We build feeding equipment for beam saws and sell it through dealers, who install and service it.
We need a four-axis palletizing arm with a vacuum panel gripper, on its own pedestal, to feed a saw and stack panels.

1. 400 a year, at a factory cost of at most €45,000 each without the controller.
2. 160 kg at the tool flange, gripper included. Panels weigh up to 60 kg and measure 2.4 × 1.2 m to 2.8 × 2.1 m.
3. The gripper stays level, doesn't overhang the smallest panel, and keeps its panel if power or air fails.
4. Tool axis at least 2.8 m from the turning axis. At 2.4 m, panels are held at any height from 0.2 to 2.5 m above the floor, as they pass over a guard.
5. Stacks stand all round: a full turn, with a hard stop that protects the cables.
6. Four panels a minute, two shifts a day, repeating within ±1 mm.
7. Floor plate within 1.5 × 1.3 m. At most 3 t in all, and 2 t for the arm without its pedestal, for dealers' cranes.
8. The pedestal houses the saw's label printer (300 wide, 222 high, 400 mm deep), centred about 1.3 m up, and its air gauge (M16 stud).
9. Tool mount to ISO 9409-1-125-6-M10, for other grippers.
10. A separate 400 V cabinet, from our controls supplier, drives the motors and makes category 1 stops. Air is 6 bar. All lines unplug at the arm.
11. Sawdust, 5 to 40 °C. Fitters must grease it and change any batteries without taking an arm off.
12. We machine and weld, and buy raw castings. We can't grind gear teeth, and our spindles carry no long boring bars.

# The design

**Keeping 160 kg level, three metres out**

The load needs three moves in space and one turn about the vertical. It never tilts. A plain jointed arm would need a motor at the elbow and another at the wrist. One reducer and motor of the shoulder's size weigh about 88 kg. At an elbow 1.25 m out they would add 88 × 9.81 × 1.25 = 1,080 N m to the shoulder. A tilt motor at the wrist would have to hold at least 160 × 9.81 × 0.26 = 408 N m all day. So I put both arm motors on the shoulder line and use parallelograms. A 460 mm crank and a curved link move the upper arm, and two rods with a triangle at the elbow keep the wrist level without a motor.

The lower arm is 1,250 long and the upper arm 1,400. The shoulder sits 290 in front of the turning axis, and the tool axis 260 beyond the wrist. The arms can't be stretched straight, because the link's force rises as the parallelogram flattens. When the arms are 22.5° short of straight, crank and link are 26.5° short of one line, and peak torque gives 11,800 / (0.46 × sin 26.5°) = 57 kN. I stop there, which leaves a reach of 3,149 mm. The folded end loads the link more: at 22.5° between the arms, crank and link are 18.5° from one line, and the same torque gives 81 kN.

The pedestal's height follows from the stack. With the base 1,300 above the floor, the cups cover 152 to 2,936 mm at 2.4 m out. Anything below about 870 would miss the 2.5 m. At 1,300 the printer also comes to hand height in the pedestal's wall.

**What the motors have to hold**

About 333 kg hang from the elbow: load, wrist, upper arm and levelling parts. With the lower arm level they pull 333 × 9.81 × 1.25 = 4,080 N m, and lower arm and link add about 1,000. A 35 N m motor on a 159:1 reducer gives 35 × 159 × 0.85 = 4,730 N m without end, which isn't enough. Two nested springs therefore pull on the arm's foot. At that lean they give 31 kN on a 140 mm lever, or 4,300 N m. The worst remainder lies near halfway, at an estimated 2,100 N m. The upper arm's axis would hold about 3,500. A counterweight on the crank brings that to an estimated 1,900, which leaves more torque for acceleration. The same motor and reducer serve both axes, as the cost aim wants.

The upper arm is cast in aluminium A356-T6. It weighs about 60 kg, and in iron it would weigh about 100 more, all of it carried by the elbow. Its walls are mostly 11 thick. A normal lift bends it with less than 15 MPa, even beside the core windows. The lower arm, crank, link, head and base are ductile iron, where mass matters less. At 400 a year, patterns for hollow sand castings pay, and welding and straightening every arm would not.

Our short boring bars shape the forks. Each ear of the wide forks at elbow and wrist is bored from its own side, and the pair is honed in line. The pin at the upper arm's tail is held on both sides of the link, since the link's force would bend an overhung pin far more.

**A full turn, with cables through the middle**

A motor on the turning axis would block the cable way. I use a hollow reducer with a tube of 90 bore, and stand the motor 348 to the side. Pinion, idler and wheel give 4:1 ahead of the reducer's 35.61:1. Two meshes with 0.16 backlash become 0.32 / 168 / 35.61 × 3,149 = 0.17 mm at full reach, so hobbed teeth suffice. They are cut last, in tempered 42CrMo4, and no quench warps them afterwards.

A fixed stop peg 40 wide, met by a dog 30 wide, would cost about 9° of the turn. Instead the dog throws a lever over and presses it on a soft aluminium slug 1.5° beyond either end. The laden arm brings ½ × 2,900 × 1.48² = 3.2 kJ at 85°/s. A slug takes 3.6 kJ as it is upset from 50 to 22 mm, and is then renewed.

**Holding a panel while it flies**

Twenty-eight cups stand round the rim of a bed of 2,300 × 1,130, inside the smallest panel. At −60 kPa they hold 28 × π/4 × 54² × 0.06 = 3,850 N. With 3 m/s² upward, 7 m/s² sideways and a friction of 0.5, a 60 kg panel needs 1,610 N. That is a safety of 2.4, and it limits the waist to 85°/s at full reach.

At those limits the waist needs 2,900 × 2.2 = 6,400 N m against the 7,800 its reducer bears. The shoulder needs at most 590 × 7 / 1.25 + 2,100 = 5,400 and the crank 590 × 7 / 1.4 + 1,900 = 4,900, each against 11,800. The tool axis turns about 107 kg m² through half a turn in one swing, which takes 185 N m of its 1,220. The inertias are estimates.

A reservoir behind a non-return valve feeds the ejector if air fails, and the ejector's supply valve opens without power. The valve terminal's valves stand open without power too, as closed ones would cut the cups off from the vacuum. The frame is welded from aluminium plate, flat bar and box section. The bed, bridge, doubler and valve stand are cut by laser, and the rest is sawn.

**Putting it together, and getting back in**

The pedestal is a welded box of 6.35 plate with a 25.4 seat. Waist reducer, head and base are joined first and bolted down. Lower arm, balancer, crank and link go between the head's cheeks as one group, and the friction shims and shoulder reducers enter from outside. Upper arm, triangle, tail pin and counterweight follow, then the wrist, built on a bench, and the rods. The harness runs inside the arms, with loops at the joints and a swivel for the air hose. Two lever-locked plugs and an air fitting sit on the connector panel. That panel tilts out on spare wire for a change of the cell that keeps the encoders' counts. Reducers and fork bearings have grease nipples. The one for the lower arm's reducer faces into the slot of the arm's foot.

**Check against the brief**

- Cost: not costed. Shared shoulder drives, hollow castings and unground teeth serve it. Quotes for 400 a year must be set against the €45,000 before release.
- 160 kg at the flange: met by the motors on estimated masses, and met with 60 kg panels. Bed 41, rest of the frame 34, fittings 10 and an estimated 3 for hoses and screws make 88 kg, and 88 + 60 = 148. The bed is of 9.5 plate for this. In 12.7 it would weigh 55, and the whole would be a kilogram or two over. The thinner plate saves 55 × 3.2 / 12.7 = 14 kg and costs some stiffness.
- Gripper inside the smallest panel: met, 2,300 × 1,140 over the cups. Level: met by the rods, which are as long as their arms, 1,250 and 1,400.
- Panel kept on failure: to be tested. During a lift at 3 m/s² the cups slip at about 25 m/s² sideways, and the brakes alone give an estimated 18. That leaves a safety of only 3,850 / 2,930 = 1.3. So the cabinet's order asks for a reserve that feeds drives and brakes for about a second more, to stop the arm within the gripper's limits. If the air fails, how long the 2 l reservoir holds a panel isn't worked out. It must last until the panel is set down, or be larger.
- Reach: met, 3,149 mm. Heights at 2.4 m: met, 152 to 2,936.
- Full turn: met, ±180°. Hard stop: to be tested. The slug covers only 85°/s, so the cabinet's safety unit is set to hold the waist to that at any reach. A drive that still pushes while the slug gives way, over 4.5°, adds up to 7,800 × 0.079 = 0.6 kJ, and 3.8 is too much for it. Either the drive must be shown to be cut in time, or the slug must grow. The lever is cut from 38.1 plate. In 31.75 its neck would bear 1,100 of its 1,200 MPa, and here it bears 1,100 × 31.75 / 38.1 = 920.
- Four a minute: to be tested. Two half-turns of 2.8 s, four strokes of 2.3 m at 1.75 s and 2 s for gripping make 14.6 of 15 s. Motor heat over two shifts is open too, as rated torque holds only to 1,500 rpm. The life of reducers, bearings and castings at this rate has still to be calculated.
- ±1 mm: to be tested. The waist's spur gears use 0.17.
- Floor plate: met, 1,340 × 1,155. Mass: an estimated 2,513 kg in all and 1,788 without the pedestal, to be weighed.
- Printer and gauge: met, with the printer centred at 1,299 in an opening of 308 × 228, on a shelf 420 deep, and a 17.5 hole for the gauge.
- Tool mount: met, six M10 on a circle of 125 round a pilot of 80. Supply and plugs: met, with 400 V motors, a 6 bar ejector, two plugs and a push-in air fitting. The category 1 stop is to be tested with the cabinet.
- Batteries: met, as the cell sits behind the connector panel, which tilts out on spare wire. Greasing: to be tested, as the gun's coupler has to reach one nipple through the foot's slot, which is 100 mm wide. Dust and temperature: to be tested.
- Shop limits: met, with hobbed teeth and fork ears bored one by one. The aluminium castings are ordered from the foundry with their T6 treatment.

Two more weak spots are mine. Eighteen M16 screws hold each shoulder output by friction. Bare faces would hold 18 × 103 × 0.15 × 0.095 = 26 kN m, and an emergency stop asks an estimated 24.5. So a diamond-coated shim 0.1 thick lies in each joint. It is bought for a friction of at least 0.4, which gives 18 × 103 × 0.4 × 0.095 = 70 kN m. Liquid gasket fills the gap inside the shim's bore, and this sealing is to be tested. Thick places in the balancer case, crank and upper arm may hide shrinkage, so their first castings are X-rayed.

The tests must come before release, and the gripper must be weighed before it lifts 60 kg panels.

design.py (build123d, millimetres) builds the pieces and their assembly, and ends with product, the parts list, where each made piece names the folder of its shop programs. Its other words: bodies: what moves as one, the first standing still; joins: how the copies of a body hold; joints: a tree, each at 0 in the pose drawn; stops: copies that meet at the end of a range; loops: pins that close a linkage; couples: gears, screws, belts and cables; followers: pushed along until they touch; springs: their two ends; order: each copy with the way it comes from, and how far; show: about six seconds of the product at work; stands: false if it is held, hung or bolted down; mounted: what a wall, door or bench holds; pushed: stays until it is moved on; bends: pressed aside as the other moves; carries: the load of its use; yearly: how many are made in a year; spec: the ratings, loads, sizes and flows of such a product; drives: what moves each axis; tools: tool points with their payload; harnesses: wires and cables with their ends, holds and runs, cut to length. Part 1 of 5:

FILE: design.py
"""Four-axis palletizing arm, 160 kg class, with a vacuum panel gripper, on its pedestal.

Links are drawn in side view: x along the link or to the rear, y up, z along the pivots toward the balancer side.
"""
import functools
import math
from collections import defaultdict, namedtuple
from contextlib import contextmanager

from build123d import *


# ---- Axes and links
PEDESTAL_H = 1300  # its foot
SHOULDER_OUT, SHOULDER_UP = 290, 880
LOWER_L, UPPER_L, CRANK_L, TAIL_ANGLE = 1250, 1400, 460, 4
WRIST_OUT, WRIST_DOWN = 260, 305
HORN_L, HORN_ANGLE = 570, 142  # wrist horn, and the triangle's front corner
LUG_L, LUG_ANGLE = 350, 25  # lug of the head, and the triangle's rear corner
ARMS_LEAST = 22.5  # the controller keeps the angle between the arms this far from 0 and 180
S_RANGE, L_RANGE, U_RANGE, T_RANGE = (-180, 180), (-45, 90), (-120, 15.5), (-360, 360)
OVERRUN, BUFFER_D, BUFFER_T = 1, 50, 10  # degrees beyond its range at which a link meets its buffer

# ---- Pose
BASE_TURN, LEAN, RISE, GRIPPER_TURN = 148, 30, 2, 66

# ---- Workshop sizes
DRAFT, LEAD_IN, PAD, WALL, BLEND = 1.5, 0.8, 3, 12, 8
TIGHT, HEAVY = 0.07, 0.1  # press fits: of a ground pin of 50, and of larger or turned ones
NIP, SLIP, PLAY, GAP = 0.02, 0.03, 0.06, 5  # a bearing's k6 or N7 fit, slip fit, pilot's play, gap between links
DOWEL_D, DOWEL_IN, SLOT_PLAY = 16, 20, 2  # a dowel, how deep it is pressed in
KEY_PLAY = 0.07  # keyways are D10 of DIN 6885; the end screw clamps the gear, so that the key doesn't rattle
EDGE_BREAK = 0.4  # on the cut edges that a hand or a hose meets
CORD, GROOVE_DEEP, GROOVE_W = 2, 1.5, 2.7  # O-rings: squeezed 25%, groove filled to 78%
PITCH = {3: 0.5, 4: 0.7, 5: 0.8, 6: 1, 8: 1.25, 10: 1.5, 12: 1.75, 16: 2, 20: 2.5, 24: 3}
CLEAR = {3: 3.4, 4: 4.5, 5: 5.5, 6: 6.6, 8: 9, 10: 11, 12: 13.5, 16: 17.5, 20: 22}
TAP_DRILL = {3: 2.5, 4: 3.3, 5: 4.2, 6: 5, 8: 6.8, 10: 8.5, 12: 10.2, 16: 14, 20: 17.5, 24: 21}
CAP_HEAD = {3: (5.5, 2.5), 4: (7, 3), 5: (8.5, 4), 6: (10, 5), 8: (13, 6), 10: (16, 8), 12: (18, 10), 16: (24, 14), 20: (30, 17)}  # ISO 4762: head, key

# ---- Bought units
Bearing = namedtuple("Bearing", "bore outer wide")
ROD_BEARING, LINK_BEARING, FORK_BEARING = Bearing(30, 62, 48), Bearing(45, 80, 50), Bearing(50, 90, 24.75)
SHOULDER_BEARING, IDLER_BEARING, SWIVEL, EYE_BEARING = Bearing(120, 180, 25), Bearing(20, 42, 12), Bearing(30, 62, 25), Bearing(35, 72, 28)
FORK_SEAL, ELBOW_SEAL, WAIST_SEAL = Bearing(60, 90, 10), Bearing(50, 65, 8), Bearing(100, 125, 12)
SEAL_SUNK = 2  # the gear chambers' seals sit behind their lead-ins
Motor = namedtuple("Motor", "square pilot circle screw flange shaft reach key long")
MAIN_MOTOR = Motor(180, 114.3, 200, 12, 20, 35, 79, 10, 280)
WAIST_MOTOR = MAIN_MOTOR._replace(long=410)
WRIST_MOTOR = Motor(130, 110, 145, 8, 12, 22, 58, 6, 205)
SHAFT_COLLAR = 9  # motor face to the shaft's shoulder
Gear = namedtuple("Gear", "module teeth wide")
WAIST_PINION, WAIST_IDLER, WAIST_WHEEL = Gear(3, 28, 32), Gear(3, 46, 30), Gear(3, 112, 30)
WRIST_PINION, WRIST_WHEEL = Gear(2, 29, 20), Gear(2, 71, 18)
BACKLASH = 0.16  # the teeth are hobbed last, in steel tempered to 30 HRC, so that no quench warps them; their flanks see 520 MPa at peak torque and bear 700
WAIST_RATIO, SHOULDER_RATIO, WRIST_RATIO = 35.61, 159, 32.54

X, Y, Z = Vector(1, 0, 0), Vector(0, 1, 0), Vector(0, 0, 1)
PLAN = Plane(origin=(0, 0, 0), x_dir=X, z_dir=-Y)  # a link seen from below: sketch x, z; height -y
END = Plane(origin=(0, 0, 0), x_dir=Y, z_dir=X)  # a link seen along x: sketch y, z


# ---- Features that many pieces share
Seat = namedtuple("Seat", "at pad steps through hole leads", defaults=((), False, 0, {}))  # machined face of diameter pad, its bores (d, depth), the cast hole behind them, and {d: chamfer} for bores that lie deep or have no pad
Lead = namedtuple("Lead", "wide angle")
PILOT_LEAD, SEAL_LEAD = Lead(LEAD_IN, 45), Lead(1, 30)  # the flatter one squeezes a seal's rubber without shaving it
Holes = namedtuple("Holes", "at spots kind size depth sunk fine passage mouth", defaults=(0, 0, 0, 0))  # kind: tap, clear, ream, or stop (reamed down to the drill's cone); sunk: depth of the counterbore; fine: a fine pitch; passage: how far the tap drill goes on; mouth: the countersink of a hole that stays open
Slot = namedtuple("Slot", "at depth", defaults=(DOWEL_IN + 2,))  # for a dowel that only clocks a piece; it lies along x, toward the pilot or the other dowel


def polar(r, angle):
    return r * math.cos(math.radians(angle)), r * math.sin(math.radians(angle))


def circle_of(d, count, first=0):
    return [polar(d / 2, first + 360 * k / count) for k in range(count)]


def four(x, y):
    return [(x, y), (-x, y), (-x, -y), (x, -y)]


def oblong(x0, x1, y0, y1, r=0):
    return [(x0, y0, r), (x1, y0, r), (x1, y1, r), (x0, y1, r)]


def facing(at, out=Z):
    """A frame on a face, with z pointing out of the metal."""
    return Location(Plane(origin=at, x_dir=Y if abs(out.X) > 0.1 else X, z_dir=out))


def down(frame, depth):
    return frame * Pos(0, 0, -depth)


def flipped(frame):
    return frame * Rot(180, 0, 0)


def outline(corners):
    """A face through corners (x, y) or (x, y, radius)."""
    points = [Vector(c[0], c[1]) for c in corners]
    if sum(a.cross(b).Z for a, b in zip(points, points[1:] + points[:1])) < 0:
        return outline(corners[::-1])
    bends = []
    for k, (p, corner) in enumerate(zip(points, corners)):
        r = corner[2] if len(corner) > 2 else 0
        back, on = (points[k - 1] - p).normalized(), (points[(k + 1) % len(points)] - p).normalized()
        half = math.acos(max(-1, back.dot(on))) / 2
        bends.append([p + back * (r / math.tan(half)), p + (back + on).normalized() * (r / math.sin(half) - r), p + on * (r / math.tan(half))] if r else [p])
    edges = []
    for bend, after in zip(bends, bends[1:] + bends[:1]):
        edges += [Edge.make_three_point_arc(*bend)] if len(bend) > 1 else []
        edges += [Edge.make_line(bend[-1], after[0])] if (bend[-1] - after[0]).length > 1e-6 else []
    return Face(Wire(edges))


def block(corners, z0, z1, edge=0, on=Plane.XY):
    """An outline extruded from z0 to z1, with both rims rounded."""
    with BuildPart() as part:
        extrude(Pos(0, 0, z0) * outline(corners), z1 - z0)
        if edge:
            fillet(part.faces().filter_by(Plane.XY).edges(), edge)
    return on * part.part.solid()


def slab(corners, z0, parting, z1, edge=0):
    """A cast plate, with draft both ways from the parting."""
    halves = []
    for high in (z1 - parting, parting - z0):
        with BuildPart() as half:
            extrude(outline(corners), high, taper=DRAFT)
            if edge:
                fillet(half.faces().sort_by(Axis.Z)[-1].edges(), edge)
        halves.append(half.part.solid())
    return Pos(0, 0, parting) * halves[0].fuse(halves[1].mirror(Plane.XY))


def turned(profile, at=Location()):
    """A profile of (radius, z) or (radius, z, fillet) revolved about z."""
    with BuildPart() as part:
        revolve(Plane.XZ * outline(profile), Axis.Z)
    return at * part.part.solid()


def drum(d, z0, z1, at=Location(), edge=0, bore=0):
    return turned([(bore / 2, z0), (d / 2, z0, edge), (d / 2, z1, edge), (bore / 2, z1)], at)


def boss(d, z0, parting, z1, at=(0, 0), edge=0):
    """A cast eye, d across at its longer end, with draft both ways from the parting."""
    slope = math.tan(math.radians(DRAFT))
    widest = d / 2 + slope * max(z1 - parting, parting - z0)
    return turned([(0, z0), (widest - slope * (parting - z0), z0, edge), (widest, parting), (widest - slope * (z1 - parting), z1, edge), (0, z1)], Pos(*at))


def pads(*seats):
    """The raised faces that are machined."""
    return [turned([(0, -PAD - 2), (s.pad / 2 + 0.2, -PAD - 2), (s.pad / 2, 0), (0, 0)], s.at) for s in seats if s.pad]


def spar(rows, corner, wall=0):
    """A box beam lofted along x through rows (x, y0, y1, z0, z1), with draft from z = 0; with wall, the room inside it."""
    with BuildPart() as part:
        sections = []
        for x, y0, y1, z0, z1 in rows:
            y0, y1, z0, z1, r = y0 + wall, y1 - wall, z0 + wall, z1 - wall, corner - wall / 2
            mid = 0 if z1 > 50 else (z0 + z1) / 2
            low, high = (abs(z - mid) * math.tan(math.radians(DRAFT)) for z in (z0, z1))
            sections.append(END.offset(x) * outline([(y0 + low, z0, r), (y1 - low, z0, r), (y1, mid), (y1 - high, z1, r), (y0 + high, z1, r), (y0, mid)]))
        loft(sections, ruled=True)
    return part.part.solid()


def lead_ins(seat):
    """(d, depth of its mouth, chamfer) for each bore of a seat that is chamfered."""
    above = [(math.inf, 0), *seat.steps]
    return [(d, mouth, seat.leads.get(d, PILOT_LEAD)) for (wider, mouth), (d, _) in zip(above, seat.steps) if d in seat.leads or seat.pad and mouth < 45 and wider - d > 20]


def bore_profile(seat):
    profile, mouth, leads = [(0, 0)], 0, {d: lead for d, _, lead in lead_ins(seat)}
    for d, depth in seat.steps:
        lead = leads.get(d)
        profile += [(d / 2 + lead.wide, -mouth), (d / 2, -mouth - lead.wide / math.tan(math.radians(lead.angle)))] if lead else [(d / 2, -mouth)]
        profile.append((d / 2, -depth))
        mouth = depth
    return profile + [(0, -mouth)]


def bores(*seats):
    return [turned(bore_profile(seat), seat.at) for seat in seats if seat.steps]


def drill_of(holes):
    """The drill's diameter, and the depth of its full diameter."""
    if holes.kind == "tap":
        return holes.size - holes.fine if holes.fine else TAP_DRILL[holes.size], max(holes.passage, holes.depth + 3 * PITCH[holes.size])
    return (CLEAR[holes.size], holes.depth) if holes.kind == "clear" else (math.ceil(2 * holes.size - 1) / 2 if holes.size > 13 else round(holes.size - 0.2, 1), holes.depth + 2)


def counterbore_of(holes):
    return CAP_HEAD[holes.size][0] + (1.5 if holes.size < 16 else 8)


def spots(holes, depth=0):
    return [holes.at * Pos(x, y, -depth) for x, y in holes.spots]


def drilled(*patterns):
    cuts = []
    for holes in patterns:
        d, deep = drill_of(holes)
        profile = [(0, -deep - 0.3 * d), (d / 2, -deep)]
        if holes.kind == "stop":
            profile = [(0, -holes.depth - 0.3 * d), (d / 2, -holes.depth), (holes.size / 2, -holes.depth)]
        elif holes.kind != "clear":
            profile += [(d / 2, -holes.depth), (holes.size / 2, -holes.depth)]
        if holes.sunk:
            profile += [(profile[-1][0], -holes.sunk), (counterbore_of(holes) / 2, -holes.sunk)]
        r = profile[-1][0]
        profile += [(r, r - holes.mouth / 2), (holes.mouth / 2, 0)] if holes.mouth else [(r, 0)]
        cut = turned(profile + [(0, 0)])
        cuts += [at * cut for at in spots(holes)]
    return cuts


def slotted(slot):
    with BuildPart() as part:
        with BuildSketch():
            SlotOverall(DOWEL_D + SLOT_PLAY, DOWEL_D)
        extrude(amount=-slot.depth)
        with BuildSketch():
            SlotOverall(DOWEL_D + SLOT_PLAY + 2 * LEAD_IN, DOWEL_D + 2 * LEAD_IN)
        extrude(amount=-LEAD_IN, taper=45)
    return slot.at * part.part.solid()


def stepped(outside, inside=(), chamfer=0.5):
    """The profile of a turned piece: outside and inside are (d, z0, z1) in rising z; every outer corner is chamfered."""
    points = [(d / 2, z) for d, *ends in outside for z in ends]
    points += [(d / 2, z) for d, *ends in inside[::-1] for z in ends[::-1]] or [(0, points[-1][1]), (0, points[0][1])]
    points = [(r, z + 0.8 * (z == z0 and 0 < r0 - r < 0.1)) for (r, z), (r0, z0) in zip(points, points[-1:] + points)]  # a press seat begins with a taper
    profile = []
    for k, p in enumerate(points):
        a, b = Vector(*points[k - 1]) - Vector(*p), Vector(*points[(k + 1) % len(points)]) - Vector(*p)
        if p[0] and b.normalized().cross(a.normalized()).Z > 0.5 and min(a.length, b.length) > 2 * chamfer:
            profile += [(p[0] + chamfer * v.X, p[1] + chamfer * v.Y) for v in (a.normalized(), b.normalized())]
        else:
            profile.append(p)
    return profile


def lathe_piece(profile, *holes):
    with BuildPart() as part:
        revolve(Plane.XZ * outline(profile), Axis.Z)
        if holes:
            add(drilled(*holes), mode=Mode.SUBTRACT)
    return part.part


def casting(skin, rooms, seats, holes=()):
    """A casting: its skin, less what the cores leave free, bored and drilled."""
    with BuildPart() as part:
        add(skin)
        for room in rooms:
            add(room, mode=Mode.SUBTRACT)
        for cuts in (bores(*seats), drilled(*holes)):
            if cuts:
                add(cuts, mode=Mode.SUBTRACT)
    return part.part


def plate(corners, thick, rounds=(), windows=(), holes=(), edge=0):
    """A cut plate, with round holes (d, places), windows, holes that are drilled afterwards, and a chamfer on its cut edges."""
    with BuildPart() as part:
        with BuildSketch():
            add(outline(corners))
            for window in windows:
                add(outline(window), mode=Mode.SUBTRACT)
            for d, places in rounds:
                with Locations(*places):
                    Circle(d / 2, mode=Mode.SUBTRACT)
        extrude(amount=thick)
        if edge:
            chamfer(part.faces().filter_by(Plane.XY).edges(), edge)
        if holes:
            add(drilled(*holes), mode=Mode.SUBTRACT)
    return part.part


Fold = namedtuple("Fold", "line thick radius wide")  # a bent strip: its underside runs through line (x, z)


def folded(fold):
    points = [Vector(*p) for p in fold.line]
    ways = [(b - a).normalized() for a, b in zip(points, points[1:])]
    under, over = [], []
    for k, p in enumerate(points):
        a, b = ways[max(k - 1, 0)], ways[min(k, len(ways) - 1)]
        q = p + Z.cross(a + b) * (fold.thick / (1 + a.dot(b)))
        radii = (0, 0) if a == b else (fold.radius + fold.thick, fold.radius)[::1 if a.cross(b).Z > 0 else -1]
        under.append((p.X, p.Y, radii[0]))
        over.append((q.X, q.Y, radii[1]))
    return block(under + over[::-1], -fold.wide / 2, fold.wide / 2, on=Plane.XZ)


def cut_edges(sheet, thick):
    """The rims of the faces that are cut through a sheet."""
    across = lambda edge: abs(edge.length - thick) < 0.001
    return [edge for face in sheet.faces() if any(map(across, face.edges())) for edge in face.edges() if not across(edge)]


def pitch_r(gear):
    return gear.module * gear.teeth / 2


def tip_d(gear):
    return gear.module * (gear.teeth + 2)


def tooth_gaps(gear):
    """The gaps between involute teeth of 20 degrees; a tooth stands on +x."""
    base, root, tip = pitch_r(gear) * math.cos(math.radians(20)), pitch_r(gear) - 1.25 * gear.module, tip_d(gear) / 2 + 0.3
    involute = lambda r: math.tan(math.acos(min(base / r, 1))) - math.acos(min(base / r, 1))
    half = lambda r: math.degrees((math.pi * gear.module / 2 + BACKLASH / 2) / (2 * pitch_r(gear)) + involute(r) - involute(pitch_r(gear)))
    radii = [root + (tip - root) * k / 5 for k in range(6)]
    left, right = ([Vector(*polar(r, side * half(r)), -1) for r in radii] for side in (1, -1))
    face = Face(Wire([Edge.make_spline(left), Edge.make_line(left[-1], right[-1]), Edge.make_spline(right[::-1]), Edge.make_line(right[0], left[0])]))
    gap = Solid.extrude(face, Z * (gear.wide + 2))
    return [Rot(0, 0, 360 * (k + 0.5) / gear.teeth) * gap for k in range(gear.teeth)]


# ---- Pivots: one size for the levelling rods, one for link and triangle, one for the forks
ROD_T, ROD_EYE, ROD_BOSS_T, ROD_LIP = 30, 90, 58, 7
LINK_EYE, LINK_EYE_T, LINK_LIP, LINK_ABUTMENT = 118, 59, 6, 56
TAIL_BORE, TAIL_FLANGE, TAIL_SPOTS, ELBOW_BORES = 56, 104, circle_of(86, 6), (66, 63)
CIRCLIP, CIRCLIP_GROOVE_W, CIRCLIP_RIM = Bearing(70, 83.5, 2.5), 2.65, 4  # DIN 472 for a bore of 80; the link's upper eye is thicker by the rim
EAR_T, EAR_PAD, ELBOW_DEEP, NOSE_DEEP, STUB_COLLAR = 55, 130, 65, 45, 25
FORK_SHIM = Bearing(80, FORK_BEARING.outer - 0.2, 1)  # on the outer ring of the 32210, clear of its cage; chosen at assembly to set the preload
FORK_SPIGOT = EAR_T + GAP - STUB_COLLAR - FORK_BEARING.wide - FORK_SHIM.wide
ROD_CAP_T, LINK_CAP_T, FORK_CAP_T, CAP_SPIGOT = 13, 16, 14, 3
Nut = namedtuple("Nut", "bore face outer wide")
ROD_NUT, EYE_NUT, LINK_NUT = Nut(30, 38, 45, 7), Nut(35, 44, 52, 8), Nut(45, 56, 65, 10)  # DIN 981 KM6, KM7 and KM9
NUT_PITCH = 1.5
ROD_CAP_SPOTS, LINK_CAP_SPOTS, FORK_CAP_SPOTS = circle_of(76, 4, 45), circle_of(99, 4, 45), circle_of(110, 6)


def ring_seat(bearing, alloy=False):
    """The bore for an outer ring; in aluminium it is so much tighter that it still grips when 60 K warmer."""
    return bearing.outer - (round(bearing.outer / 1500, 2) if alloy else NIP)


def rod_seat(at, out, alloy=False):
    return Seat(facing(at, out), ROD_EYE, [(ring_seat(ROD_BEARING, alloy), ROD_BOSS_T - ROD_LIP), (54, ROD_BOSS_T + 0.5)], True)


def link_seat(at, out, alloy=False, rim=0):
    return Seat(facing(at, out), LINK_EYE, [(ring_seat(LINK_BEARING, alloy), rim + LINK_EYE_T - LINK_LIP)], hole=70)


def lip_hole(seat):
    (_, deep), = seat.steps
    return drum(seat.hole, -deep - LINK_LIP - 20, 6 - deep, seat.at)


def ear_seats(x, hub, alloy=False):
    return [Seat(facing((x, 0, side * (hub + GAP + EAR_T)), Z * side), EAR_PAD, [(ring_seat(FORK_BEARING, alloy), EAR_T + 1)], True) for side in (1, -1)]


def rod_taps(seat):
    return Holes(seat.at, ROD_CAP_SPOTS, "tap", 5, 12)


def link_taps(seat):
    return Holes(seat.at, LINK_CAP_SPOTS, "tap", 6, 15)


def ear_taps(seat):
    return Holes(seat.at, FORK_CAP_SPOTS, "tap", 6, 16)


def tooling(places, z0, z1):
    """Reamed holes by which fitted shoulder screws locate a casting on its fixtures"""
    return Holes(facing((0, 0, z0), Z * math.copysign(1, z0 - z1)), [(x, y * math.copysign(1, z0 - z1)) for x, y in places], "ream", 8, abs(z0 - z1))


def grease_port(at, out, wall):
    """M8x1 through a wall"""
    return Holes(facing(at, out), [(0, 0)], "tap", 8, 10, fine=1, passage=wall + 2)


def ear_port(seat, r):
    """Leads from the rim of an ear to the room between its seal and its bearing."""
    return grease_port(down(seat.at, EAR_T + GAP - STUB_COLLAR + 3.5).position + X * r, X, r - FORK_BEARING.outer / 2)


def zero_hole(at, out, deep):
    """One of the two holes that gauge pins bring in line when an axis stands at zero"""
    return Holes(facing(at, out), [(0, 0)], "stop", 8, deep)


def buffer_tap(link, at, normal, z):
    """The seat of a buffer. link: where the other link stands as it strikes; at, normal: the face that it strikes with."""
    face = link * Location(Plane(origin=(*at, z), x_dir=Z, z_dir=Vector(*polar(1, normal))))
    return Holes(flipped(face * Pos(0, 0, BUFFER_T)), [(0, 0)], "tap", 10, 16)


def ledge(tap):
    """The two ends of a buffer's seat in side view, clockwise round the metal."""
    return [(*tuple((tap.at * Pos(0, side * (BUFFER_D / 2 + 4))).position)[:2], 3) for side in (-1, 1)]


def earth_tap(at, out):
    """For the lug of a casting's own earth wire"""
    return Holes(facing(at, out), [(0, 0)], "tap", 6, 12)


def motor_taps(at, motor):
    return Holes(at, circle_of(motor.circle, 4, 45), "tap", motor.screw, 2 * motor.screw + 1)


# ---- Base: z up, x toward the connectors
BASE_X, BASE_Y, BASE_T, FOOT_H = 360, 320, 38, 4
DRUM_D, DRUM_H, DRUM_ROOF = 485, 165, 125
BOX_X0, BOX_X1, BOX_Y, BOX_H = 448, 555, 140, 330
WAIST_PILOT, WAIST_TUBE_BORE, TUBE_FLANGE, TUBE_SPOTS = 146, 90, 10, circle_of(128, 3)
CARRIER_D, CARRIER_SUNK, CARRIER_FACE = 350, 5, facing((0, 0, DRUM_H))  # the waist reducer stands in a pilot, on one axis with the tube's, and a dowel clocks it
BASE_TOP = Seat(down(CARRIER_FACE, -CARRIER_SUNK), 380, [(CARRIER_D, CARRIER_SUNK), (WAIST_PILOT, CARRIER_SUNK + TUBE_FLANGE)], hole=100)
WAIST_DOWEL_AT = (-150, 0)
WAIST_SLOT = Slot(CARRIER_FACE * Pos(*WAIST_DOWEL_AT))
BASE_FEET = [Seat(facing((x, y, 0), -Z), 130) for x, y in four(288, 248)]
BASE_SEATS = [BASE_TOP, *BASE_FEET]
BASE_BOLTS = Holes(facing((0, 0, BASE_T)), four(318, 225) + four(265, 278), "clear", 20, BASE_T + 4, 2)
BASE_DOWELS = four(255, 215)[::2]  # the first locates the base on its pedestal, the second stands in a slot
BASE_DOWEL = Holes(facing((0, 0, BASE_T)), BASE_DOWELS[:1], "ream", DOWEL_D, BASE_T + 5)
BASE_SLOT = Slot(Location(Plane(origin=BASE_DOWELS[1], x_dir=BASE_DOWELS[0], z_dir=-Z)), 28)
CARRIER_BOLTS = Holes(facing((0, 0, DRUM_ROOF), -Z), circle_of(300, 12, 15), "clear", 16, 44, 2)
PANEL_AT, PANEL_SPOTS = facing((BOX_X1, 0, 170), X), four(122, 140) + [(122, 0), (-122, 0)]
PANEL_TAPS = Holes(PANEL_AT, PANEL_SPOTS, "tap", 6, 15)
BASE_TOOLING = tooling(four(325, 165) + four(195, 280), BASE_T, 0)
# The stop of S: a lever in a recess of the connector box. The head's dog throws it over, so that S makes its whole turn, and presses it
# on a slug of soft aluminium 1.5 degrees beyond either end. Upset from 50 to 22 at 125 MPa the slug takes 3.6 kJ, and S stands at 186 degrees;
# the laden arm brings 3.2 kJ. The dog then pushes with 155 kN, which the lever's neck bears with 920 of its 1200 MPa. A struck slug is renewed.
RECESS_X, RECESS_Y, RECESS_TOP, BOX_WALL, STOP_EAR_T = 489, 101, 304, 14, 20
LEVER_Z, LEVER_L, LEVER_W, LEVER_T, LEVER_HEAD, LEVER_FLANK, LEVER_LEAN, LEVER_PIN = 180, 155, 50, 38.1, 40, (90, 130), 17.5, 20  # the flank stands upright when the lever leans
LEVER_X, ROOM_X, SLUG_D, SLUG_Z = (BOX_X0 + RECESS_X) / 2, RECESS_X + BOX_WALL, 30, 279
SLUG_L = round(RECESS_Y - polar(LEVER_FLANK[0], LEVER_LEAN)[1] - polar(LEVER_W / 2, LEVER_LEAN)[0], 1)
LEVER_PIN_HOLE = Holes(facing((ROOM_X, 0, LEVER_Z), X), [(0, 0)], "ream", LEVER_PIN - SLIP, ROOM_X - BOX_X0 + STOP_EAR_T + 1)
SLUG_HOLES = [Holes(facing((LEVER_X, side * BOX_Y, SLUG_Z), Y * side), [(0, 0)], "clear", 6, BOX_Y - RECESS_Y + 1) for side in (1, -1)]
BASE_EARTH = earth_tap((ROOM_X + 6, 50, 190), X)
DRAIN_ANGLE, DRAIN_R, DRAIN_Z = 36, 110, 143  # spent grease leaves under the waist reducer
DRAIN_TAP = Holes(Rot(0, 0, DRAIN_ANGLE) * facing((DRUM_D / 2 + 1, 0, DRAIN_Z), X), [(0, 0)], "tap", 20, 16, fine=1.5, passage=DRUM_D / 2 - DRAIN_R + 6)
DRAIN_HOLE = Holes(CARRIER_FACE, [polar(DRAIN_R, DRAIN_ANGLE)], "clear", 12, DRUM_H - DRAIN_Z)
ZERO_R, ZERO_ANGLE, DUCT_H, SWITCH_Y = 347, -7.5, 152, 85
SWITCH_TAP = Holes(facing((ROOM_X, SWITCH_Y, 245), X), [(0, 0)], "tap", 16, 18, fine=1.5)
BASE_HOLES = [BASE_BOLTS, BASE_DOWEL, CARRIER_BOLTS, PANEL_TAPS, BASE_EARTH, Holes(down(CARRIER_FACE, TUBE_FLANGE), TUBE_SPOTS, "tap", 5, 14), DRAIN_TAP, DRAIN_HOLE, SWITCH_TAP,
              LEVER_PIN_HOLE, *SLUG_HOLES, zero_hole((*polar(ZERO_R, ZERO_ANGLE), DUCT_H), Z, 10)]
DOME_X0, DOME_X1, DOME_Y, DOME_TOP = RECESS_X + 10, BOX_X1 - 12, 110, BOX_H + 36
BAR_D, CLEAT_D, BASE_BAR = 16, 18, (330, 50)  # cast bars, with cleats that the harness is tied to


def cleat(at, along):
    return drum(CLEAT_D, -34, 34, facing(at, along), 3)


@functools.cache
def base_skin():
    quarter = [(BASE_X - 45, 110, 80), (BASE_X, 170, 30), (BASE_X, BASE_Y, 35), (205, BASE_Y, 30), (140, BASE_Y - 35, 80)]
    half = quarter + [(-x, y, r) for x, y, r in quarter[::-1]]
    with BuildPart() as part:
        add(slab(half + [(-x, -y, r) for x, y, r in half], FOOT_H, 10, BASE_T, 3))
        add(turned([(0, 20), (DRUM_D / 2 + 28, 20), (DRUM_D / 2 + 27, BASE_T + 4, 3), (DRUM_D / 2 + 3, BASE_T + 5, 16), (DRUM_D / 2, DRUM_H - PAD, 6), (0, DRUM_H - PAD)]))
        fillet(part.edges(Select.NEW), BLEND)
        add(slab(oblong(150, BOX_X0 + 20, -112, 112, 20), 5, 18, DUCT_H, 10))  # cable duct
        fillet(part.edges(Select.NEW), BLEND)
        add(block(oblong(-BOX_Y, BOX_Y, 6, BOX_H, 12), BOX_X0, BOX_X1, on=END))  # connector box
        fillet(part.edges(Select.NEW), BLEND / 2)
        add(block(oblong(DOME_X0, DOME_X1, -DOME_Y, DOME_Y, 10), BOX_H - 20, DOME_TOP, 5))  # dome over the battery board
        fillet(part.edges(Select.NEW), BLEND)
        add(block([(-56, DUCT_H - 10), (56, DUCT_H - 10), (0, LEVER_Z + 50, 26)], BOX_X0 - STOP_EAR_T, BOX_X0 + 8, 3, END))  # ear of the stop lever
        add(boss(BASE_TOP.pad + 6, DRUM_H - 20, DRUM_H - 10, DRUM_H + CARRIER_SUNK - PAD, edge=2))
        add(pads(*BASE_SEATS))
    return part.part


@functools.cache
def base_rooms():
    with BuildPart() as room:
        add(drum(DRUM_D - 56, -30, DRUM_ROOF, edge=14))
        add(block(oblong(168, ROOM_X + 26, -92, 92, 16), 22, 132, 12))
        add(block(oblong(-108, 108, 40, 302, 14), ROOM_X, BOX_X1 + 40, 8, END))
        add(block(oblong(-116, 116, 34, 126, 14), BOX_X0 + BOX_WALL, ROOM_X + 20, 8, END))
        add(block(oblong(DOME_X0 + BOX_WALL, DOME_X1 - WALL, 18 - DOME_Y, DOME_Y - 18, 8), 280, DOME_TOP - BOX_WALL, 6))  # the dome is cored out
        add(drum(BASE_TOP.hole, 100, DRUM_H))
        add(drum(BAR_D, -110, 110, facing((BASE_BAR[0], 0, BASE_BAR[1]), Y)), mode=Mode.SUBTRACT)
        add([cleat((BASE_BAR[0], 0, BASE_BAR[1]), X), drum(22, -12, 0, BASE_EARTH.at, 2)], mode=Mode.SUBTRACT)
    half = [(RECESS_Y, DUCT_H - 2, 36), (RECESS_Y, RECESS_TOP, 3), (BOX_Y + 10, RECESS_TOP, 0), (BOX_Y + 10, BOX_H + 10, 0)]
    return [room.part, block(half + [(-y, z, r) for y, z, r in half[::-1]], BOX_X0, RECESS_X, on=END)]  # the last: the lever's recess, and the dog's way over it


def make_base():
    return casting(base_skin(), [*base_rooms(), slotted(BASE_SLOT), slotted(WAIST_SLOT)], BASE_SEATS, [*BASE_HOLES, BASE_TOOLING])


# ---- Turning head: origin on the waist axis, level with the base's underside
HEAD_FOOT, DECK_D, DECK_STEP, DECK_Y0, DECK_Y1, HEAD_WALL = 255, 720, 642, 278, 308, 18
AXLE = (-SHOULDER_OUT, SHOULDER_UP)
LUG = (AXLE[0] + polar(LUG_L, LUG_ANGLE)[0], AXLE[1] + polar(LUG_L, LUG_ANGLE)[1])
NEAR_CHEEK, FAR_CHEEK, CHEEK_T, CHEEK_D, RIM_D = 262, -297, 72, 375, 480
RIM_Z, MARK_UP = FAR_CHEEK + 22, 288
REDUCER_D, REDUCER_PILOT, REDUCER_SUNK, REDUCER_FLANGE = 325, 284, 37, 30
REDUCER_SPOTS, OUTPUT_D, OUTPUT_DEEP, OUTPUT_SUNK = circle_of(305, 24, 7.5), 230, 90, 6.1
OUTPUT_SPOTS, OUTPUT_DOWEL = circle_of(190, 18), (-70, 0)
OUTPUT_SHIM = Bearing(162, OUTPUT_D - 1, 0.1)  # diamond-coated: at 103 kN a screw and a friction of 0.4 the joint holds 70 kN m; bare faces would hold 26, and an emergency stop gives 24.5
HUB_BORE, INLET_RIM, INLET_RIM_T, INLET_T = 100, 108, 9, 18  # the cover that closes the L reducer's output side
REAR_ROD_Z = 292  # inner face of the rear rod
LUG_Z = REAR_ROD_Z + ROD_T + GAP
TRUNNION_X, BALANCER_Z, TRUNNION_HALF, TRUNNION_D, POST_T = 340, 65, 148, 40, 38
POST_NEAR, POST_FAR = BALANCER_Z + TRUNNION_HALF + GAP, BALANCER_Z - TRUNNION_HALF - GAP
WAIST_MOTOR_Y, WAIST_MOTOR_ANGLE, CHAMBER_Y0, CHAMBER_Y1 = 425, -81, 334, 388
IDLER_OUT = pitch_r(WAIST_WHEEL) + pitch_r(WAIST_IDLER)
IDLER_X, IDLER_Z = polar(IDLER_OUT, WAIST_MOTOR_ANGLE)
PINION_X, PINION_Z = polar(IDLER_OUT + pitch_r(WAIST_IDLER) + pitch_r(WAIST_PINION), WAIST_MOTOR_ANGLE)
MOTOR_BLOCK = oblong(PINION_X - 95, PINION_X + 95, PINION_Z - 95, PINION_Z + 95, 12)
TUB = [(290, -312, 288, -288, 268, 255, 255), (440, -318, 288, -288, 266, 250, 255), (500, -338, 284, -286, 260, 215, 250), (580, -388, 270, -280, 252, 140, 240), (700, -462, 250, -272, 246, 45, 220)]  # y, x0, x1, z0, z1, front and rear radius
CHEEK_SEATS = [Seat(facing((*AXLE, z), Z * side), CHEEK_D - 15, [(REDUCER_D + 13, REDUCER_SUNK), (REDUCER_PILOT, REDUCER_SUNK + 17)], True) for z, side in ((NEAR_CHEEK, 1), (FAR_CHEEK, -1))]
LUG_SEAT = rod_seat((*LUG, LUG_Z + ROD_BOSS_T), Z)
POST_SEATS = [Seat(facing((TRUNNION_X, SHOULDER_UP, z + side * POST_T), Z * side), 116, [(TRUNNION_D, POST_T + 3)], True) for z, side in ((POST_NEAR, 1), (POST_FAR, -1))]
WAIST_SEAT = Seat(facing((0, HEAD_FOOT, 0), -Y), 480, [(400, 13)], hole=360)
TUBE_SEAT = Seat(facing((0, CHAMBER_Y1, 0), -Y), 0, [(WAIST_SEAL.outer, WAIST_SEAL.wide + SEAL_SUNK), (106, 23)], True, leads={WAIST_SEAL.outer: SEAL_LEAD})
PLUG_D = 160
PLUG_SEAT = Seat(facing((PINION_X, DECK_Y0 - 2, PINION_Z), -Y), 0, [(PLUG_D, 15)], hole=150, leads={PLUG_D: SEAL_LEAD})
WAIST_MOTOR_SEAT = Seat(facing((PINION_X, CHAMBER_Y1, PINION_Z), -Y), 0, [(WAIST_MOTOR.pilot, WAIST_MOTOR_Y - CHAMBER_Y1 + 4)], True)
CHEEK_TAPS = [Holes(down(s.at, REDUCER_SUNK), REDUCER_SPOTS, "tap", 12, 22) for s in CHEEK_SEATS]
TRUNNION_SPOTS = circle_of(84, 4, 45)
POST_TAPS = [Holes(s.at, TRUNNION_SPOTS, "tap", 6, 15) for s in POST_SEATS]
WAIST_TAPS = Holes(WAIST_SEAT.at, circle_of(452, 24, WAIST_MOTOR_ANGLE + 7.5), "tap", 12, 22)
WAIST_MOTOR_TAPS = motor_taps(facing((PINION_X, WAIST_MOTOR_Y, PINION_Z), Y), WAIST_MOTOR)
WAIST_WHEEL_Y = WAIST_MOTOR_Y - WAIST_MOTOR.reach
IDLER_BOSS, IDLER_FACES = 24, (WAIST_WHEEL_Y - 0.15, WAIST_WHEEL_Y + WAIST_IDLER.wide + 0.15)  # two milled bosses locate the idler's inner rings
IDLER_SEAT = Seat(facing((IDLER_X, HEAD_FOOT, IDLER_Z), -Y), 44)
IDLER_HOLE = Holes(IDLER_SEAT.at, [(0, 0)], "ream", IDLER_BEARING.bore, 144)
HEAD_SEATS = [*CHEEK_SEATS, LUG_SEAT, *POST_SEATS, WAIST_SEAT, IDLER_SEAT, TUBE_SEAT, PLUG_SEAT, WAIST_MOTOR_SEAT]
SHROUD_SPOTS = [(-45, 0), (0, 0), (45, 0)]
SHROUD_TAPS = Holes(facing((PINION_X, WAIST_MOTOR_Y - 16, PINION_Z - 95), -Z), SHROUD_SPOTS, "tap", 6, 14)
# The arm is hoisted with L at zero and U at -30, on three steep legs from a spreader. Its 1800 kg hang level, between the eyes and 100 below them; no eye takes over 800 kg, and each bears 1290.
# The rear eyebolt stays. The other two are screwed in for the lift only, as the lower arm's stop boss sweeps over the far one
EYE_ANGLE, EYE_BOSS = 127.5, 54
EYE_TAPS = [Holes(at, [(0, 0)], "tap", 24, 41, mouth=25) for at in (facing((456, 716, POST_FAR - 19), Y), facing((-55, SHOULDER_UP + 2, NEAR_CHEEK - 40), Y),
                                                          Pos(*AXLE, RIM_Z + 25) * Rot(0, 0, EYE_ANGLE) * facing((RIM_D / 2 + 3, 0, 0), X))]
HEAD_TOOLING = [tooling([(AXLE[0] + x, AXLE[1] + y) for x, y in (polar(216, a) for a in (67.5, 187.5))], RIM_Z, FAR_CHEEK + CHEEK_T + 1), tooling([(440, 635), (292, 400)], POST_FAR - POST_T, POST_FAR)]
DECK_TOOLING = Holes(facing((0, DECK_Y0, 0), -Y), [polar(ZERO_R, a) for a in (52.5, 67.5, 112.5, 127.5, -37.5, -52.5, -105, -112.5)], "ream", 8, DECK_Y1 - DECK_Y0 + 1)
WAIST_INLET = grease_port((PINION_X, 372, PINION_Z - PLUG_SEAT.hole / 2 - HEAD_WALL), -Z, HEAD_WALL)
STOP_BOSS, STOP_BOSS_R = (305, 50), 56  # on the lower arm
STOP_FACE = tuple(a + b for a, b in zip(STOP_BOSS, polar(46, 240)))
STOP_LUG_X, STOP_LUG_Y, CRANK_STOP_Z = -30, 210, -178  # where the lug on the crank's hub strikes
HEAD_BUFFERS = [buffer_tap(Pos(*AXLE) * Rot(0, 0, turn), *face) for turn, *face in (
    (90 + L_RANGE[1] + OVERRUN, (138, 147), 90, -60), (90 + L_RANGE[0] - OVERRUN, STOP_FACE, 240, -251), (TAIL_ANGLE - U_RANGE[1] - OVERRUN, (235, -154), 271.5, CRANK_STOP_Z),
    (TAIL_ANGLE - U_RANGE[0] + OVERRUN, (STOP_LUG_X, STOP_LUG_Y), 180, CRANK_STOP_Z))]  # lower arm forward and back, crank down and up
L_ZERO, U_ZERO = (272, STOP_BOSS[1]), (226, 6)  # x and y on the lower arm; radius and angle on the crank
ZERO_HOLES = [zero_hole(Vector(ZERO_R, DECK_Y0, 0).rotate(Axis.Y, ZERO_ANGLE), -Y, DECK_Y1 - DECK_Y0 + 1), zero_hole((AXLE[0] - L_ZERO[1], AXLE[1] + L_ZERO[0], RIM_Z), -Z, 16),
              zero_hole(Vector(*AXLE, RIM_Z) + Vector(*polar(U_ZERO[0], U_ZERO[1] + TAIL_ANGLE)), -Z, 51)]
DOG_CIRCLE, DOG_PITCH = 680, 15
DOG_ROW = Holes(DECK_TOOLING.at, [polar(DOG_CIRCLE / 2, a) for a in range(-45, 226, DOG_PITCH)], "clear", 16, DECK_Y1 - DECK_Y0 + 1, mouth=CLEAR[16] + 1)  # two stop dogs, set apart along it, narrow the range of S
HEAD_HOLES = [*CHEEK_TAPS, rod_taps(LUG_SEAT), *POST_TAPS, WAIST_INLET, WAIST_TAPS, WAIST_MOTOR_TAPS, SHROUD_TAPS, *EYE_TAPS, *HEAD_BUFFERS, *ZERO_HOLES, DOG_ROW,
              USER_TAPS := Holes(facing((52, 685, 274)), four(118, 48), "tap", 12, 18, mouth=13),  # bosses for the user's equipment
              Holes(facing((*AXLE, RIM_Z), -Z), [polar(RIM_D / 2 - 24, -a) for a in range(45, 200, 15)], "tap", 16, 24, passage=52, mouth=17)]  # places for dogs that narrow the range of L


def tub(wall=0, rows=TUB):
    with BuildPart() as part:
        loft([PLAN.offset(-y) * outline([(x0 + wall, z0 + wall, front - wall), (x1 - wall, z0 + wall, rear - wall), (x1 - wall, z1 - wall, rear - wall), (x0 + wall, z1 - wall, front - wall)])
              for y, x0, x1, z0, z1, front, rear in rows])
    return part.part.solid()


def upright(d, y0, y1, x=0, z=0, edge=0):
    return drum(d, y0, y1, facing((x, 0, z), Y), edge)


@functools.cache
def head_skin():
    near_in, far_in = NEAR_CHEEK - CHEEK_T, FAR_CHEEK + CHEEK_T
    near_out, far_out = POST_NEAR + POST_T - PAD, POST_FAR - POST_T + PAD
    with BuildPart() as part:
        add(tub())
        add(block([(-80, POST_FAR - 4, 30), (-80, -500), (500, -500), (500, POST_FAR - 4)], -800, -200, on=PLAN), mode=Mode.SUBTRACT)  # bay of the waist motor
        # cradle of the balancer, its corbel and the two trunnion posts
        add(block([(560, POST_FAR - 8, 110), (560, near_out, 150), (872, near_out, 6), (872, POST_NEAR - 10), (705, POST_NEAR - 10), (705, POST_FAR - 8)], -40, 408, on=END))
        add(block([(200, 430), (270, 445), (385, 600), (200, 600)], POST_FAR + 2, 165, 20))
        add(block([(200, 300), (300, 300), (305, 430, 30), (487, 660, 20), (487, 715, 10), (402, 715, 15), (398, SHOULDER_UP, 10), (280, SHOULDER_UP, 10), (262, 690, 10), (200, 690)], far_out + 1, POST_FAR - 1, 5))
        add([drum(150, POST_NEAR, near_out + 1, Pos(TRUNNION_X, SHOULDER_UP), 6), drum(132, far_out, POST_FAR, Pos(TRUNNION_X, SHOULDER_UP), 5)])
        # cheeks, with their rings
        add(block([(-468, 830), (-425, 690, 200), (-235, 440, 60), (-60, 440), (30, 560), (30, 874), (-290, 874)], near_in + 1, NEAR_CHEEK - 7, 8))
        add(drum(CHEEK_D, near_in, NEAR_CHEEK - PAD, Pos(*AXLE), 6))
        fillet(part.edges(Select.NEW), BLEND)
        add(block([(-512, 790, 15), (-518, 735, 30), (-400, 620, 150), (-175, 455, 40), (-170, 300), (-76, 300), (-76, 900, 15), (-290, 900)], FAR_CHEEK + 7, far_in - 1, 8))
        add(drum(CHEEK_D, FAR_CHEEK + PAD, far_in - 4, Pos(*AXLE), 6))
        fillet(part.edges(Select.NEW), BLEND)
        add(drum(RIM_D, RIM_Z, far_in, Pos(*AXLE), 6))
        fillet(part.edges(Select.NEW), BLEND / 2)
        add(Pos(*AXLE) * Rot(0, 0, 30) * block(oblong(200, 278, -42, 42, 12), FAR_CHEEK + 10, far_in - 2, 5))  # rear stop of the lower arm
        fillet(part.edges(Select.NEW), BLEND)
        add(block([(-140, 1040), *ledge(HEAD_BUFFERS[1]), (-45, 1005)], RIM_Z + 0.5, far_in - 1, 2))
        add(Pos(*AXLE) * block([(-74, 222), (12, 230), (6, MARK_UP, 6), (-14, MARK_UP, 3), (-14, MARK_UP - 30, 5), (-36, MARK_UP - 30, 5), (-36, MARK_UP, 4), (-86, MARK_UP, 6)], RIM_Z, RIM_Z + 15, 2))  # zero mark
        # lug of the rear rod, on its bracket
        add(block([(LUG[0] - 92, 850), (LUG[0] + 92, 850), (LUG[0] + 46, LUG[1] + 8), (LUG[0] - 46, LUG[1] + 8)], LUG_Z + 2, LUG_Z + ROD_BOSS_T - 6, 8))
        add(drum(ROD_EYE + 14, LUG_Z, LUG_Z + ROD_BOSS_T - PAD, Pos(*LUG), 5))
        fillet(part.edges(Select.NEW), BLEND)
        add(block([(720, 235), (835, LUG_Z + ROD_BOSS_T - 9, 20), (880, LUG_Z + ROD_BOSS_T - 9), (880, 235)], LUG[0] - 78, LUG[0] + 78, 8, END))
        add(block(oblong(-62, 48, 300, 625, 20), 200, 286, 14))  # rib under it
        add([drum(44, -40, 0, at, 5) for at in spots(USER_TAPS)])
        fillet(part.edges(Select.NEW), BLEND)
        add([drum(EYE_BOSS, -deep, 0, tap.at, 2) for tap, deep in zip(EYE_TAPS, (62, 70, 20))])
        # deck, with its step and a block at the foot of the far post
        add([upright(DECK_D, DECK_Y0, DECK_Y1, edge=6), upright(WAIST_SEAT.pad + 4, HEAD_FOOT + PAD, DECK_Y0 + 5)])
        add(upright(DECK_STEP, DECK_Y1 - 10, DECK_Y1 + 10, edge=3))
        add([block(oblong(165, 240, DECK_Y1, 408, 6), -205, POST_FAR - 10, 5), block(oblong(225, 300, 352, 392, 6), -190, POST_FAR - 12, 5)])
        add(head_ledges())
        add([gear_housing(), upright(IDLER_SEAT.pad + 4, HEAD_FOOT + PAD, DECK_Y0 + 8, IDLER_X, IDLER_Z)])
        add(pads(*HEAD_SEATS))
    return part.part


def gear_way(half, y0, y1):
    """From the waist wheel, past the idler, to the pinion."""
    return PLAN * (Rot(0, 0, WAIST_MOTOR_ANGLE) * block(oblong(100, math.hypot(PINION_X, PINION_Z), -half, half), -y1, -y0))


@functools.cache
def gear_housing():
    top = CHAMBER_Y1 + HEAD_WALL
    with BuildPart() as part:
        add([upright(WAIST_SEAT.hole + 2 * HEAD_WALL, DECK_Y0 + 6, top, edge=10), upright(190, DECK_Y0 + 4, top, IDLER_X, IDLER_Z)])
        add(upright(186, DECK_Y0 - 2, top - 5, PINION_X, PINION_Z))
        add([gear_way(91, DECK_Y0 + 8, top - 2), upright(160, top - 4, top + 3, edge=2), upright(IDLER_SEAT.pad, top - 4, top + 9, IDLER_X, IDLER_Z, 3)])
        add(block(MOTOR_BLOCK, -WAIST_MOTOR_Y, -CHAMBER_Y1 + 2, on=PLAN))
    return part.part


HEAD_BARS = [(-32, 660, 0), (-250, 560, 20)]
SWIVEL_TAP = Holes(facing((HEAD_BARS[0][0], HEAD_BARS[0][1] + 10, 50), Y), [(0, 0)], "tap", 16, 24, fine=1.5)


def head_ledges():
    """Under the buffers on the front wall and on the wall of the motor's bay"""
    return [block([*ledge(HEAD_BUFFERS[0]), (-385, 595), (-454, 698)], -90, -30, 2), block([*ledge(HEAD_BUFFERS[2]), (-82, 590), (-96, 590)], -230, -148, 2),
            block([*ledge(HEAD_BUFFERS[3]), (-412, 630), (-456, 694)], -230, -148, 2)]

@functools.cache
def head_rooms():
    with BuildPart() as room:
        add(tub(HEAD_WALL, [(DECK_Y1 + 14, *TUB[0][1:]), *TUB[1:-1], (TUB[-1][0] + 2, *TUB[-1][1:])]))
        add(block(oblong(-600, 600, 300, 800), FAR_CHEEK + CHEEK_T + 2, NEAR_CHEEK - CHEEK_T - 2), mode=Mode.INTERSECT)
        add(block([(-80 - HEAD_WALL, POST_FAR + 14, 40), (-80 - HEAD_WALL, -500), (500, -500), (500, POST_FAR + 14)], -646, -200, on=PLAN), mode=Mode.SUBTRACT)
        add(block([(605, POST_FAR + 2, 140), (605, POST_NEAR - 2, 130), (900, POST_NEAR - 2), (900, POST_FAR + 2)], -60, 430, on=END))  # trough of the cradle
        add(block(oblong(62, 320, 335, 425, 10), 60, 300))  # low window
        add(gear_housing(), mode=Mode.SUBTRACT)
        add(drum(EYE_BOSS, -70, 0, EYE_TAPS[1].at, 2), mode=Mode.SUBTRACT)
        add([drum(BAR_D, -240, 200, Pos(x, y)) for x, y, _ in HEAD_BARS], mode=Mode.SUBTRACT)
        add([cleat(at, Y) for at in HEAD_BARS] + [drum(34, -20, 0, SWIVEL_TAP.at, 2)], mode=Mode.SUBTRACT)
        add([*head_ledges(), block(oblong(-48, -16, 600, 676, 8), POST_FAR - 8, POST_FAR + 13)], mode=Mode.SUBTRACT)
    with BuildPart() as chamber:
        add([upright(WAIST_SEAT.hole, HEAD_FOOT - 30, CHAMBER_Y1), upright(156, CHAMBER_Y0, CHAMBER_Y1, IDLER_X, IDLER_Z), upright(PLUG_SEAT.hole, DECK_Y0 - 30, CHAMBER_Y1, PINION_X, PINION_Z)])
        add(gear_way(74, CHAMBER_Y0, CHAMBER_Y1))
        for root, face in zip((CHAMBER_Y0, CHAMBER_Y1), IDLER_FACES):
            add(turned([(0, root), (IDLER_BOSS, root), (IDLER_BOSS / 2, face), (0, face)], facing((IDLER_X, 0, IDLER_Z), Y)), mode=Mode.SUBTRACT)
    windows = [block([(-236, 664, 12), (-122, 664, 12), (-122, 482, 22), (-236, 580, 20)], 150, 300),
               block([(-315, 632, 12), (-112, 632, 12), (-112, 500, 15), (-172, 500, 20)], -320, -190)]
    reliefs = [drum(REDUCER_PILOT + 3, -CHEEK_T - 10, -REDUCER_SUNK - 16, s.at) for s in CHEEK_SEATS]
    pockets = [block([(300, 500, 10), (425, 660, 10), (425, 680, 10), (300, 680, 10)], POST_FAR - POST_T - 10, POST_FAR - 18),
               block([(-372, 662, 14), (-215, 680, 200), (-98, 742, 14), (-98, 486, 22), (-178, 486, 28)], FAR_CHEEK - 10, FAR_CHEEK + 22, 5),  # round the far window
               *[Pos(LUG[0], 0) * block([(-a, y0, 6), (a, y0, 6), (b, y1, 6), (-b, y1, 6)], LUG_Z + 30, LUG_Z + 80, 4) for y0, a, y1, b in ((884, 64, 920, 55), (932, 52, 968, 43))]]  # under the rod's lug
    hollows = [block([(415, 150), (415, 204), (324, 204, 6), (324, 236, 10), (605, 236, 14), (605, 150)], -78, 34, on=END),  # behind the rib, the bracket and the corbel
               block([(770, 170), (770, 255, 14), (835, 335, 8), (852, 335, 8), (852, 170)], -20, 72, on=END), block([(215, 490), (265, 490, 14), (335, 585, 10), (215, 585)], -52, 132)]
    return [room.part, chamber.part, *windows, *reliefs, *pockets, *hollows]


def make_turning_head():
    r = WAIST_MOTOR.pilot / 2
    lead_in = turned([(0, 0), (r + LEAD_IN, 0), (r - 1, -LEAD_IN - 1), (0, -LEAD_IN - 1)], WAIST_MOTOR_TAPS.at)
    return casting(head_skin(), [*head_rooms(), lead_in], HEAD_SEATS, [*HEAD_HOLES, SWIVEL_TAP, IDLER_HOLE, *HEAD_TOOLING, DECK_TOOLING])


# ---- The stop of S. The dog's origin is on the waist axis, the lever's on its pin
DOG_T, DOG_TIP, DOG_HALF, DOG_SPAN, TRIP_X = 38.1, RECESS_X - GAP, 15, 34.5, 364
DOG_TAPS = Holes(facing((0, 0, 0), -Z), [polar(DOG_CIRCLE / 2, DOG_PITCH * k) for k in range(-2, 3)], "tap", 16, 43)  # the worst of the five screws takes 70 kN across, and bears 115
TRIP_TAP = Holes(facing((TRIP_X, SWITCH_Y, 0), -Z), [(0, 0)], "tap", 6, 15)
LEVER_HOLE = Holes(facing((0, 0, LEVER_T)), [(0, 0)], "ream", LEVER_PIN + 0.1, LEVER_T + 1)
SLUG_PROFILE, SLUG_TAP = stepped([(SLUG_D, 0, SLUG_L)]), Holes(facing((0, 0, 0), -Z), [(0, 0)], "tap", 6, 13)


def make_stop_dog(holes=(DOG_TAPS, TRIP_TAP), edge=EDGE_BREAK):
    half = [(DOG_TIP, DOG_HALF, 3), (BOX_X0 - 6, DOG_HALF, 12), (400, 62, 40), (345, 150, 60), (*polar(DECK_D / 2, DOG_SPAN), 10), (*polar(DECK_STEP / 2 - 20, DOG_SPAN), 0)]
    return plate(half + [(x, -y, r) for x, y, r in half[::-1]], DOG_T, [(DECK_STEP + 4, [(0, 0)])], holes=holes, edge=edge)


def make_stop_lever(holes=(LEVER_HOLE,)):
    start, neck = LEVER_FLANK
    r, waist = LEVER_W / 2, LEVER_W / 2 - (neck - start) * math.tan(math.radians(LEVER_LEAN))
    half = [(-r, r, r), (start, r, 10), (neck, waist, 12), (LEVER_L + polar(LEVER_HEAD / 2, 108)[0], polar(LEVER_HEAD / 2, 108)[1], 0)]
    with BuildPart() as part:
        with BuildSketch():
            add(outline(half + [(x, -y, bend) for x, y, bend in half[::-1]]))
            with Locations((LEVER_L, 0)):
                Circle(LEVER_HEAD / 2)
        extrude(amount=LEVER_T)
        if holes:
            add(drilled(*holes), mode=Mode.SUBTRACT)
    return part.part


def make_stop_slug():
    return lathe_piece(SLUG_PROFILE, SLUG_TAP)


# ---- Lower arm: origin on the shoulder, x to the elbow, y forward
HUB_HALF = 100  # the upper arm's half width at the elbow
FORK_HALF = HUB_HALF + GAP + EAR_T
FOOT_D, FOOT_NEAR, FOOT_FAR = 320, NEAR_CHEEK - REDUCER_SUNK - OUTPUT_DEEP + OUTPUT_SUNK - OUTPUT_SHIM.wide, -73
LOWER_ROWS = [(20, -140, 150, -130, 132), (110, -100, 149, -130, 132), (185, -58, 148, -130, 132), (225, -38, 147, -130, 132), (270, -28, 146, -130, 132), (410, -27, 146, -130, 132),
              (450, -16, 146, -130, 132), (490, -16, 147, -130, 132), (540, -35, 148, -130, 132), (725, -32, 151, -130, 132), (780, -11, 151, -132, 133), (810, -11, 150, -135, 135),
              (860, -23, 149, -141, 141), (1040, -28, 141, -155, 155), (1140, -44, 130, -155, 155), (1250, -70, 74, -155, 155)]  # x, y0, y1, z0, z1
BALANCER_CRANK, BALANCER_SLACK = 140, 15  # radius of the balancer's pin; lean at which it has no lever
BALANCER_PIN = polar(BALANCER_CRANK, -90 - BALANCER_SLACK)
ELBOW_EARS = ear_seats(LOWER_L, HUB_HALF)
FOOT_SEAT = Seat(facing((0, 0, FOOT_NEAR)), 250, [(OUTPUT_D, OUTPUT_SUNK), (INLET_RIM, OUTPUT_SUNK + INLET_RIM_T), (HUB_BORE, 52)], True, leads={HUB_BORE: PILOT_LEAD})
FOOT_BEARING_SEAT = Seat(facing((0, 0, FOOT_FAR), -Z), 220, [(ring_seat(SHOULDER_BEARING), SHOULDER_BEARING.wide)], hole=164)
PIN_SUNK, PIN_HEAD, PIN_BORE, PIN_BOSS = 11, 58, 50, 96  # the reducer's rim covers the head of the balancer's pin
BALANCER_SEAT = Seat(facing((*BALANCER_PIN, FOOT_NEAR)), 0, [(PIN_HEAD, PIN_SUNK), (PIN_BORE, 57)], True, leads={PIN_BORE: PILOT_LEAD})
LOWER_SEATS = [*ELBOW_EARS, FOOT_SEAT, FOOT_BEARING_SEAT, BALANCER_SEAT]
FOOT_TAPS = Holes(down(FOOT_SEAT.at, OUTPUT_SUNK), OUTPUT_SPOTS, "tap", 16, 28)
FOOT_SLOT = Slot(FOOT_TAPS.at * Pos(*OUTPUT_DOWEL))
ELBOW_PORTS = [ear_port(seat, 79.1) for seat in ELBOW_EARS]
HATCH_AT, HATCH_SPOTS = facing((632, -40, 0), -Y), four(68, 48)
HATCH_TAPS = Holes(HATCH_AT, HATCH_SPOTS, "tap", 6, 24)
LOWER_EARTH = earth_tap((632, 0, -19), -Y)
LOWER_HOLES = [*map(ear_taps, ELBOW_EARS), *ELBOW_PORTS, FOOT_TAPS, HATCH_TAPS, LOWER_EARTH, zero_hole((*L_ZERO, -250), -Z, 12),
               REAR_TAPS := Holes(facing((285, -33, 0), -Y), [(0, -72), (0, 72)], "tap", 8, 9),  # bosses for the user's equipment
               HOSE_TAP := Holes(facing((1000, -52, 0), -Y), [(0, 0)], "tap", 8, 16)]  # and for a clip of the user's hose
LOWER_TOOLING = [tooling([(400, 15), (400, 105), (480, 15), (480, 105), (1150, 0), (1150, 80)], side * 156, side * 104) for side in (1, -1)]
LOWER_BARS = [(320, 75, 25), (632, 20, 10), (930, 45, 0)]


@functools.cache
def lower_skin():
    with BuildPart() as part:
        add(spar(LOWER_ROWS, 20))
        add([boss(FOOT_D, -133, 0, FOOT_NEAR - PAD, edge=8), boss(156, -FORK_HALF + PAD, 0, FORK_HALF - PAD, (LOWER_L, 0), 8)])
        fillet(part.edges(Select.NEW), BLEND)
        add(boss(PIN_BOSS, 20, 40, FOOT_NEAR - PAD + 1, BALANCER_PIN, 5))
        fillet(part.edges(Select.NEW), BLEND)
        add(Pos(*STOP_BOSS) * slab([(*polar(STOP_BOSS_R, a), 18) for a in range(30, 390, 60)], -250, -100, -90, 6))  # stop boss
        fillet(part.edges(Select.NEW), BLEND)
        add(turned([(0, -300), (185, -300), (176, FOOT_FAR + PAD, 5), (0, FOOT_FAR + PAD)]), mode=Mode.SUBTRACT)  # room for the crank's hub
        add(HATCH_AT * block(oblong(-82, 82, -62, 62, 12), -16, 0))
        fillet(part.edges(Select.NEW), BLEND / 2)
        add([drum(40, -14, 0, at, 3) for at in spots(REAR_TAPS)])
        add(turned([(0, -30), (19, -30), (17, 0, 3), (0, 0)], HOSE_TAP.at))
        add(pads(*LOWER_SEATS))
    return part.part


@functools.cache
def lower_rooms():
    crotch = [(1400, -130), (1075, -130), (1075, 40, 60), (740, 165), (740, 200), (1400, 200)]
    with BuildPart() as room:
        add(spar([row for row in LOWER_ROWS if 220 < row[0] < 1100], 20, WALL))
        add(block([(x - 22, y - 8, *r) for x, y, *r in crotch], -200, 200), mode=Mode.SUBTRACT)
        add(block(crotch, -HUB_HALF - GAP, HUB_HALF + GAP, 14))  # fork
        add(block(oblong(-215, 195, -215, 215, 30), -8, 92, 22))  # slot in the foot
        add(block(oblong(150, 280, 5, 115, 16), -2, 86, 14))  # cable ways
        add(block([(840, -4), (1120, -10), (1120, 110), (932, 125), (912, 60), (840, 60)], -60, 60, 14))
        add(HATCH_AT * block(oblong(-55, 55, -36, 36, 14), -45, 30))
        add([block([(200, -14, 12), (250, -14, 12), (250, 128, 12), (180, 128, 12)], -105, -30, 10), drum(62, -230, -100, Pos(*STOP_BOSS), 12)])  # the foot's root and the stop boss are cored out
        add(drum(FOOT_BEARING_SEAT.hole, -100, 20))
        add(drum(PIN_BOSS - 6, BALANCER_Z + 21, 100, Pos(*BALANCER_PIN), 3), mode=Mode.SUBTRACT)
        add([drum(BAR_D, -150, 150, Pos(x, y)) for x, y, _ in LOWER_BARS], mode=Mode.SUBTRACT)
        add([cleat(at, X) for at in LOWER_BARS] + [drum(22, -32, 0, LOWER_EARTH.at, 2)], mode=Mode.SUBTRACT)
    return [room.part]


def make_lower_arm():
    return casting(lower_skin(), [*lower_rooms(), slotted(FOOT_SLOT)], LOWER_SEATS, [*LOWER_HOLES, *LOWER_TOOLING])


# ---- Upper arm: origin on the elbow, the wrist toward -x
NOSE_HALF, UPPER_WALL = 120, 11
TAIL_Z, TAIL_SLOT, TAIL_EAR, TAIL_EYE, CAP_RECESS = -135, 72, 32, 126, CAP_SPIGOT + 0.5  # the tail forks round the curved link
TAIL_NEAR, TAIL_FAR = TAIL_Z + TAIL_EAR, TAIL_Z - TAIL_SLOT - TAIL_EAR - CAP_RECESS
TAIL = polar(CRANK_L, TAIL_ANGLE)
UPPER_ROWS = [(-UPPER_L, -56, 58, -115, 115), (-1300, -56, 72, -115, 115), (-1220, -48, 84, -100, 100), (-1120, -38, 98, -86, 86), (-530, 20, 168, -86, 86), (-330, 22, 182, -88, 88),
              (-290, 0, 184, -94, 94), (-90, 2, 190, -94, 94), (60, -20, 192, -94, 94)]
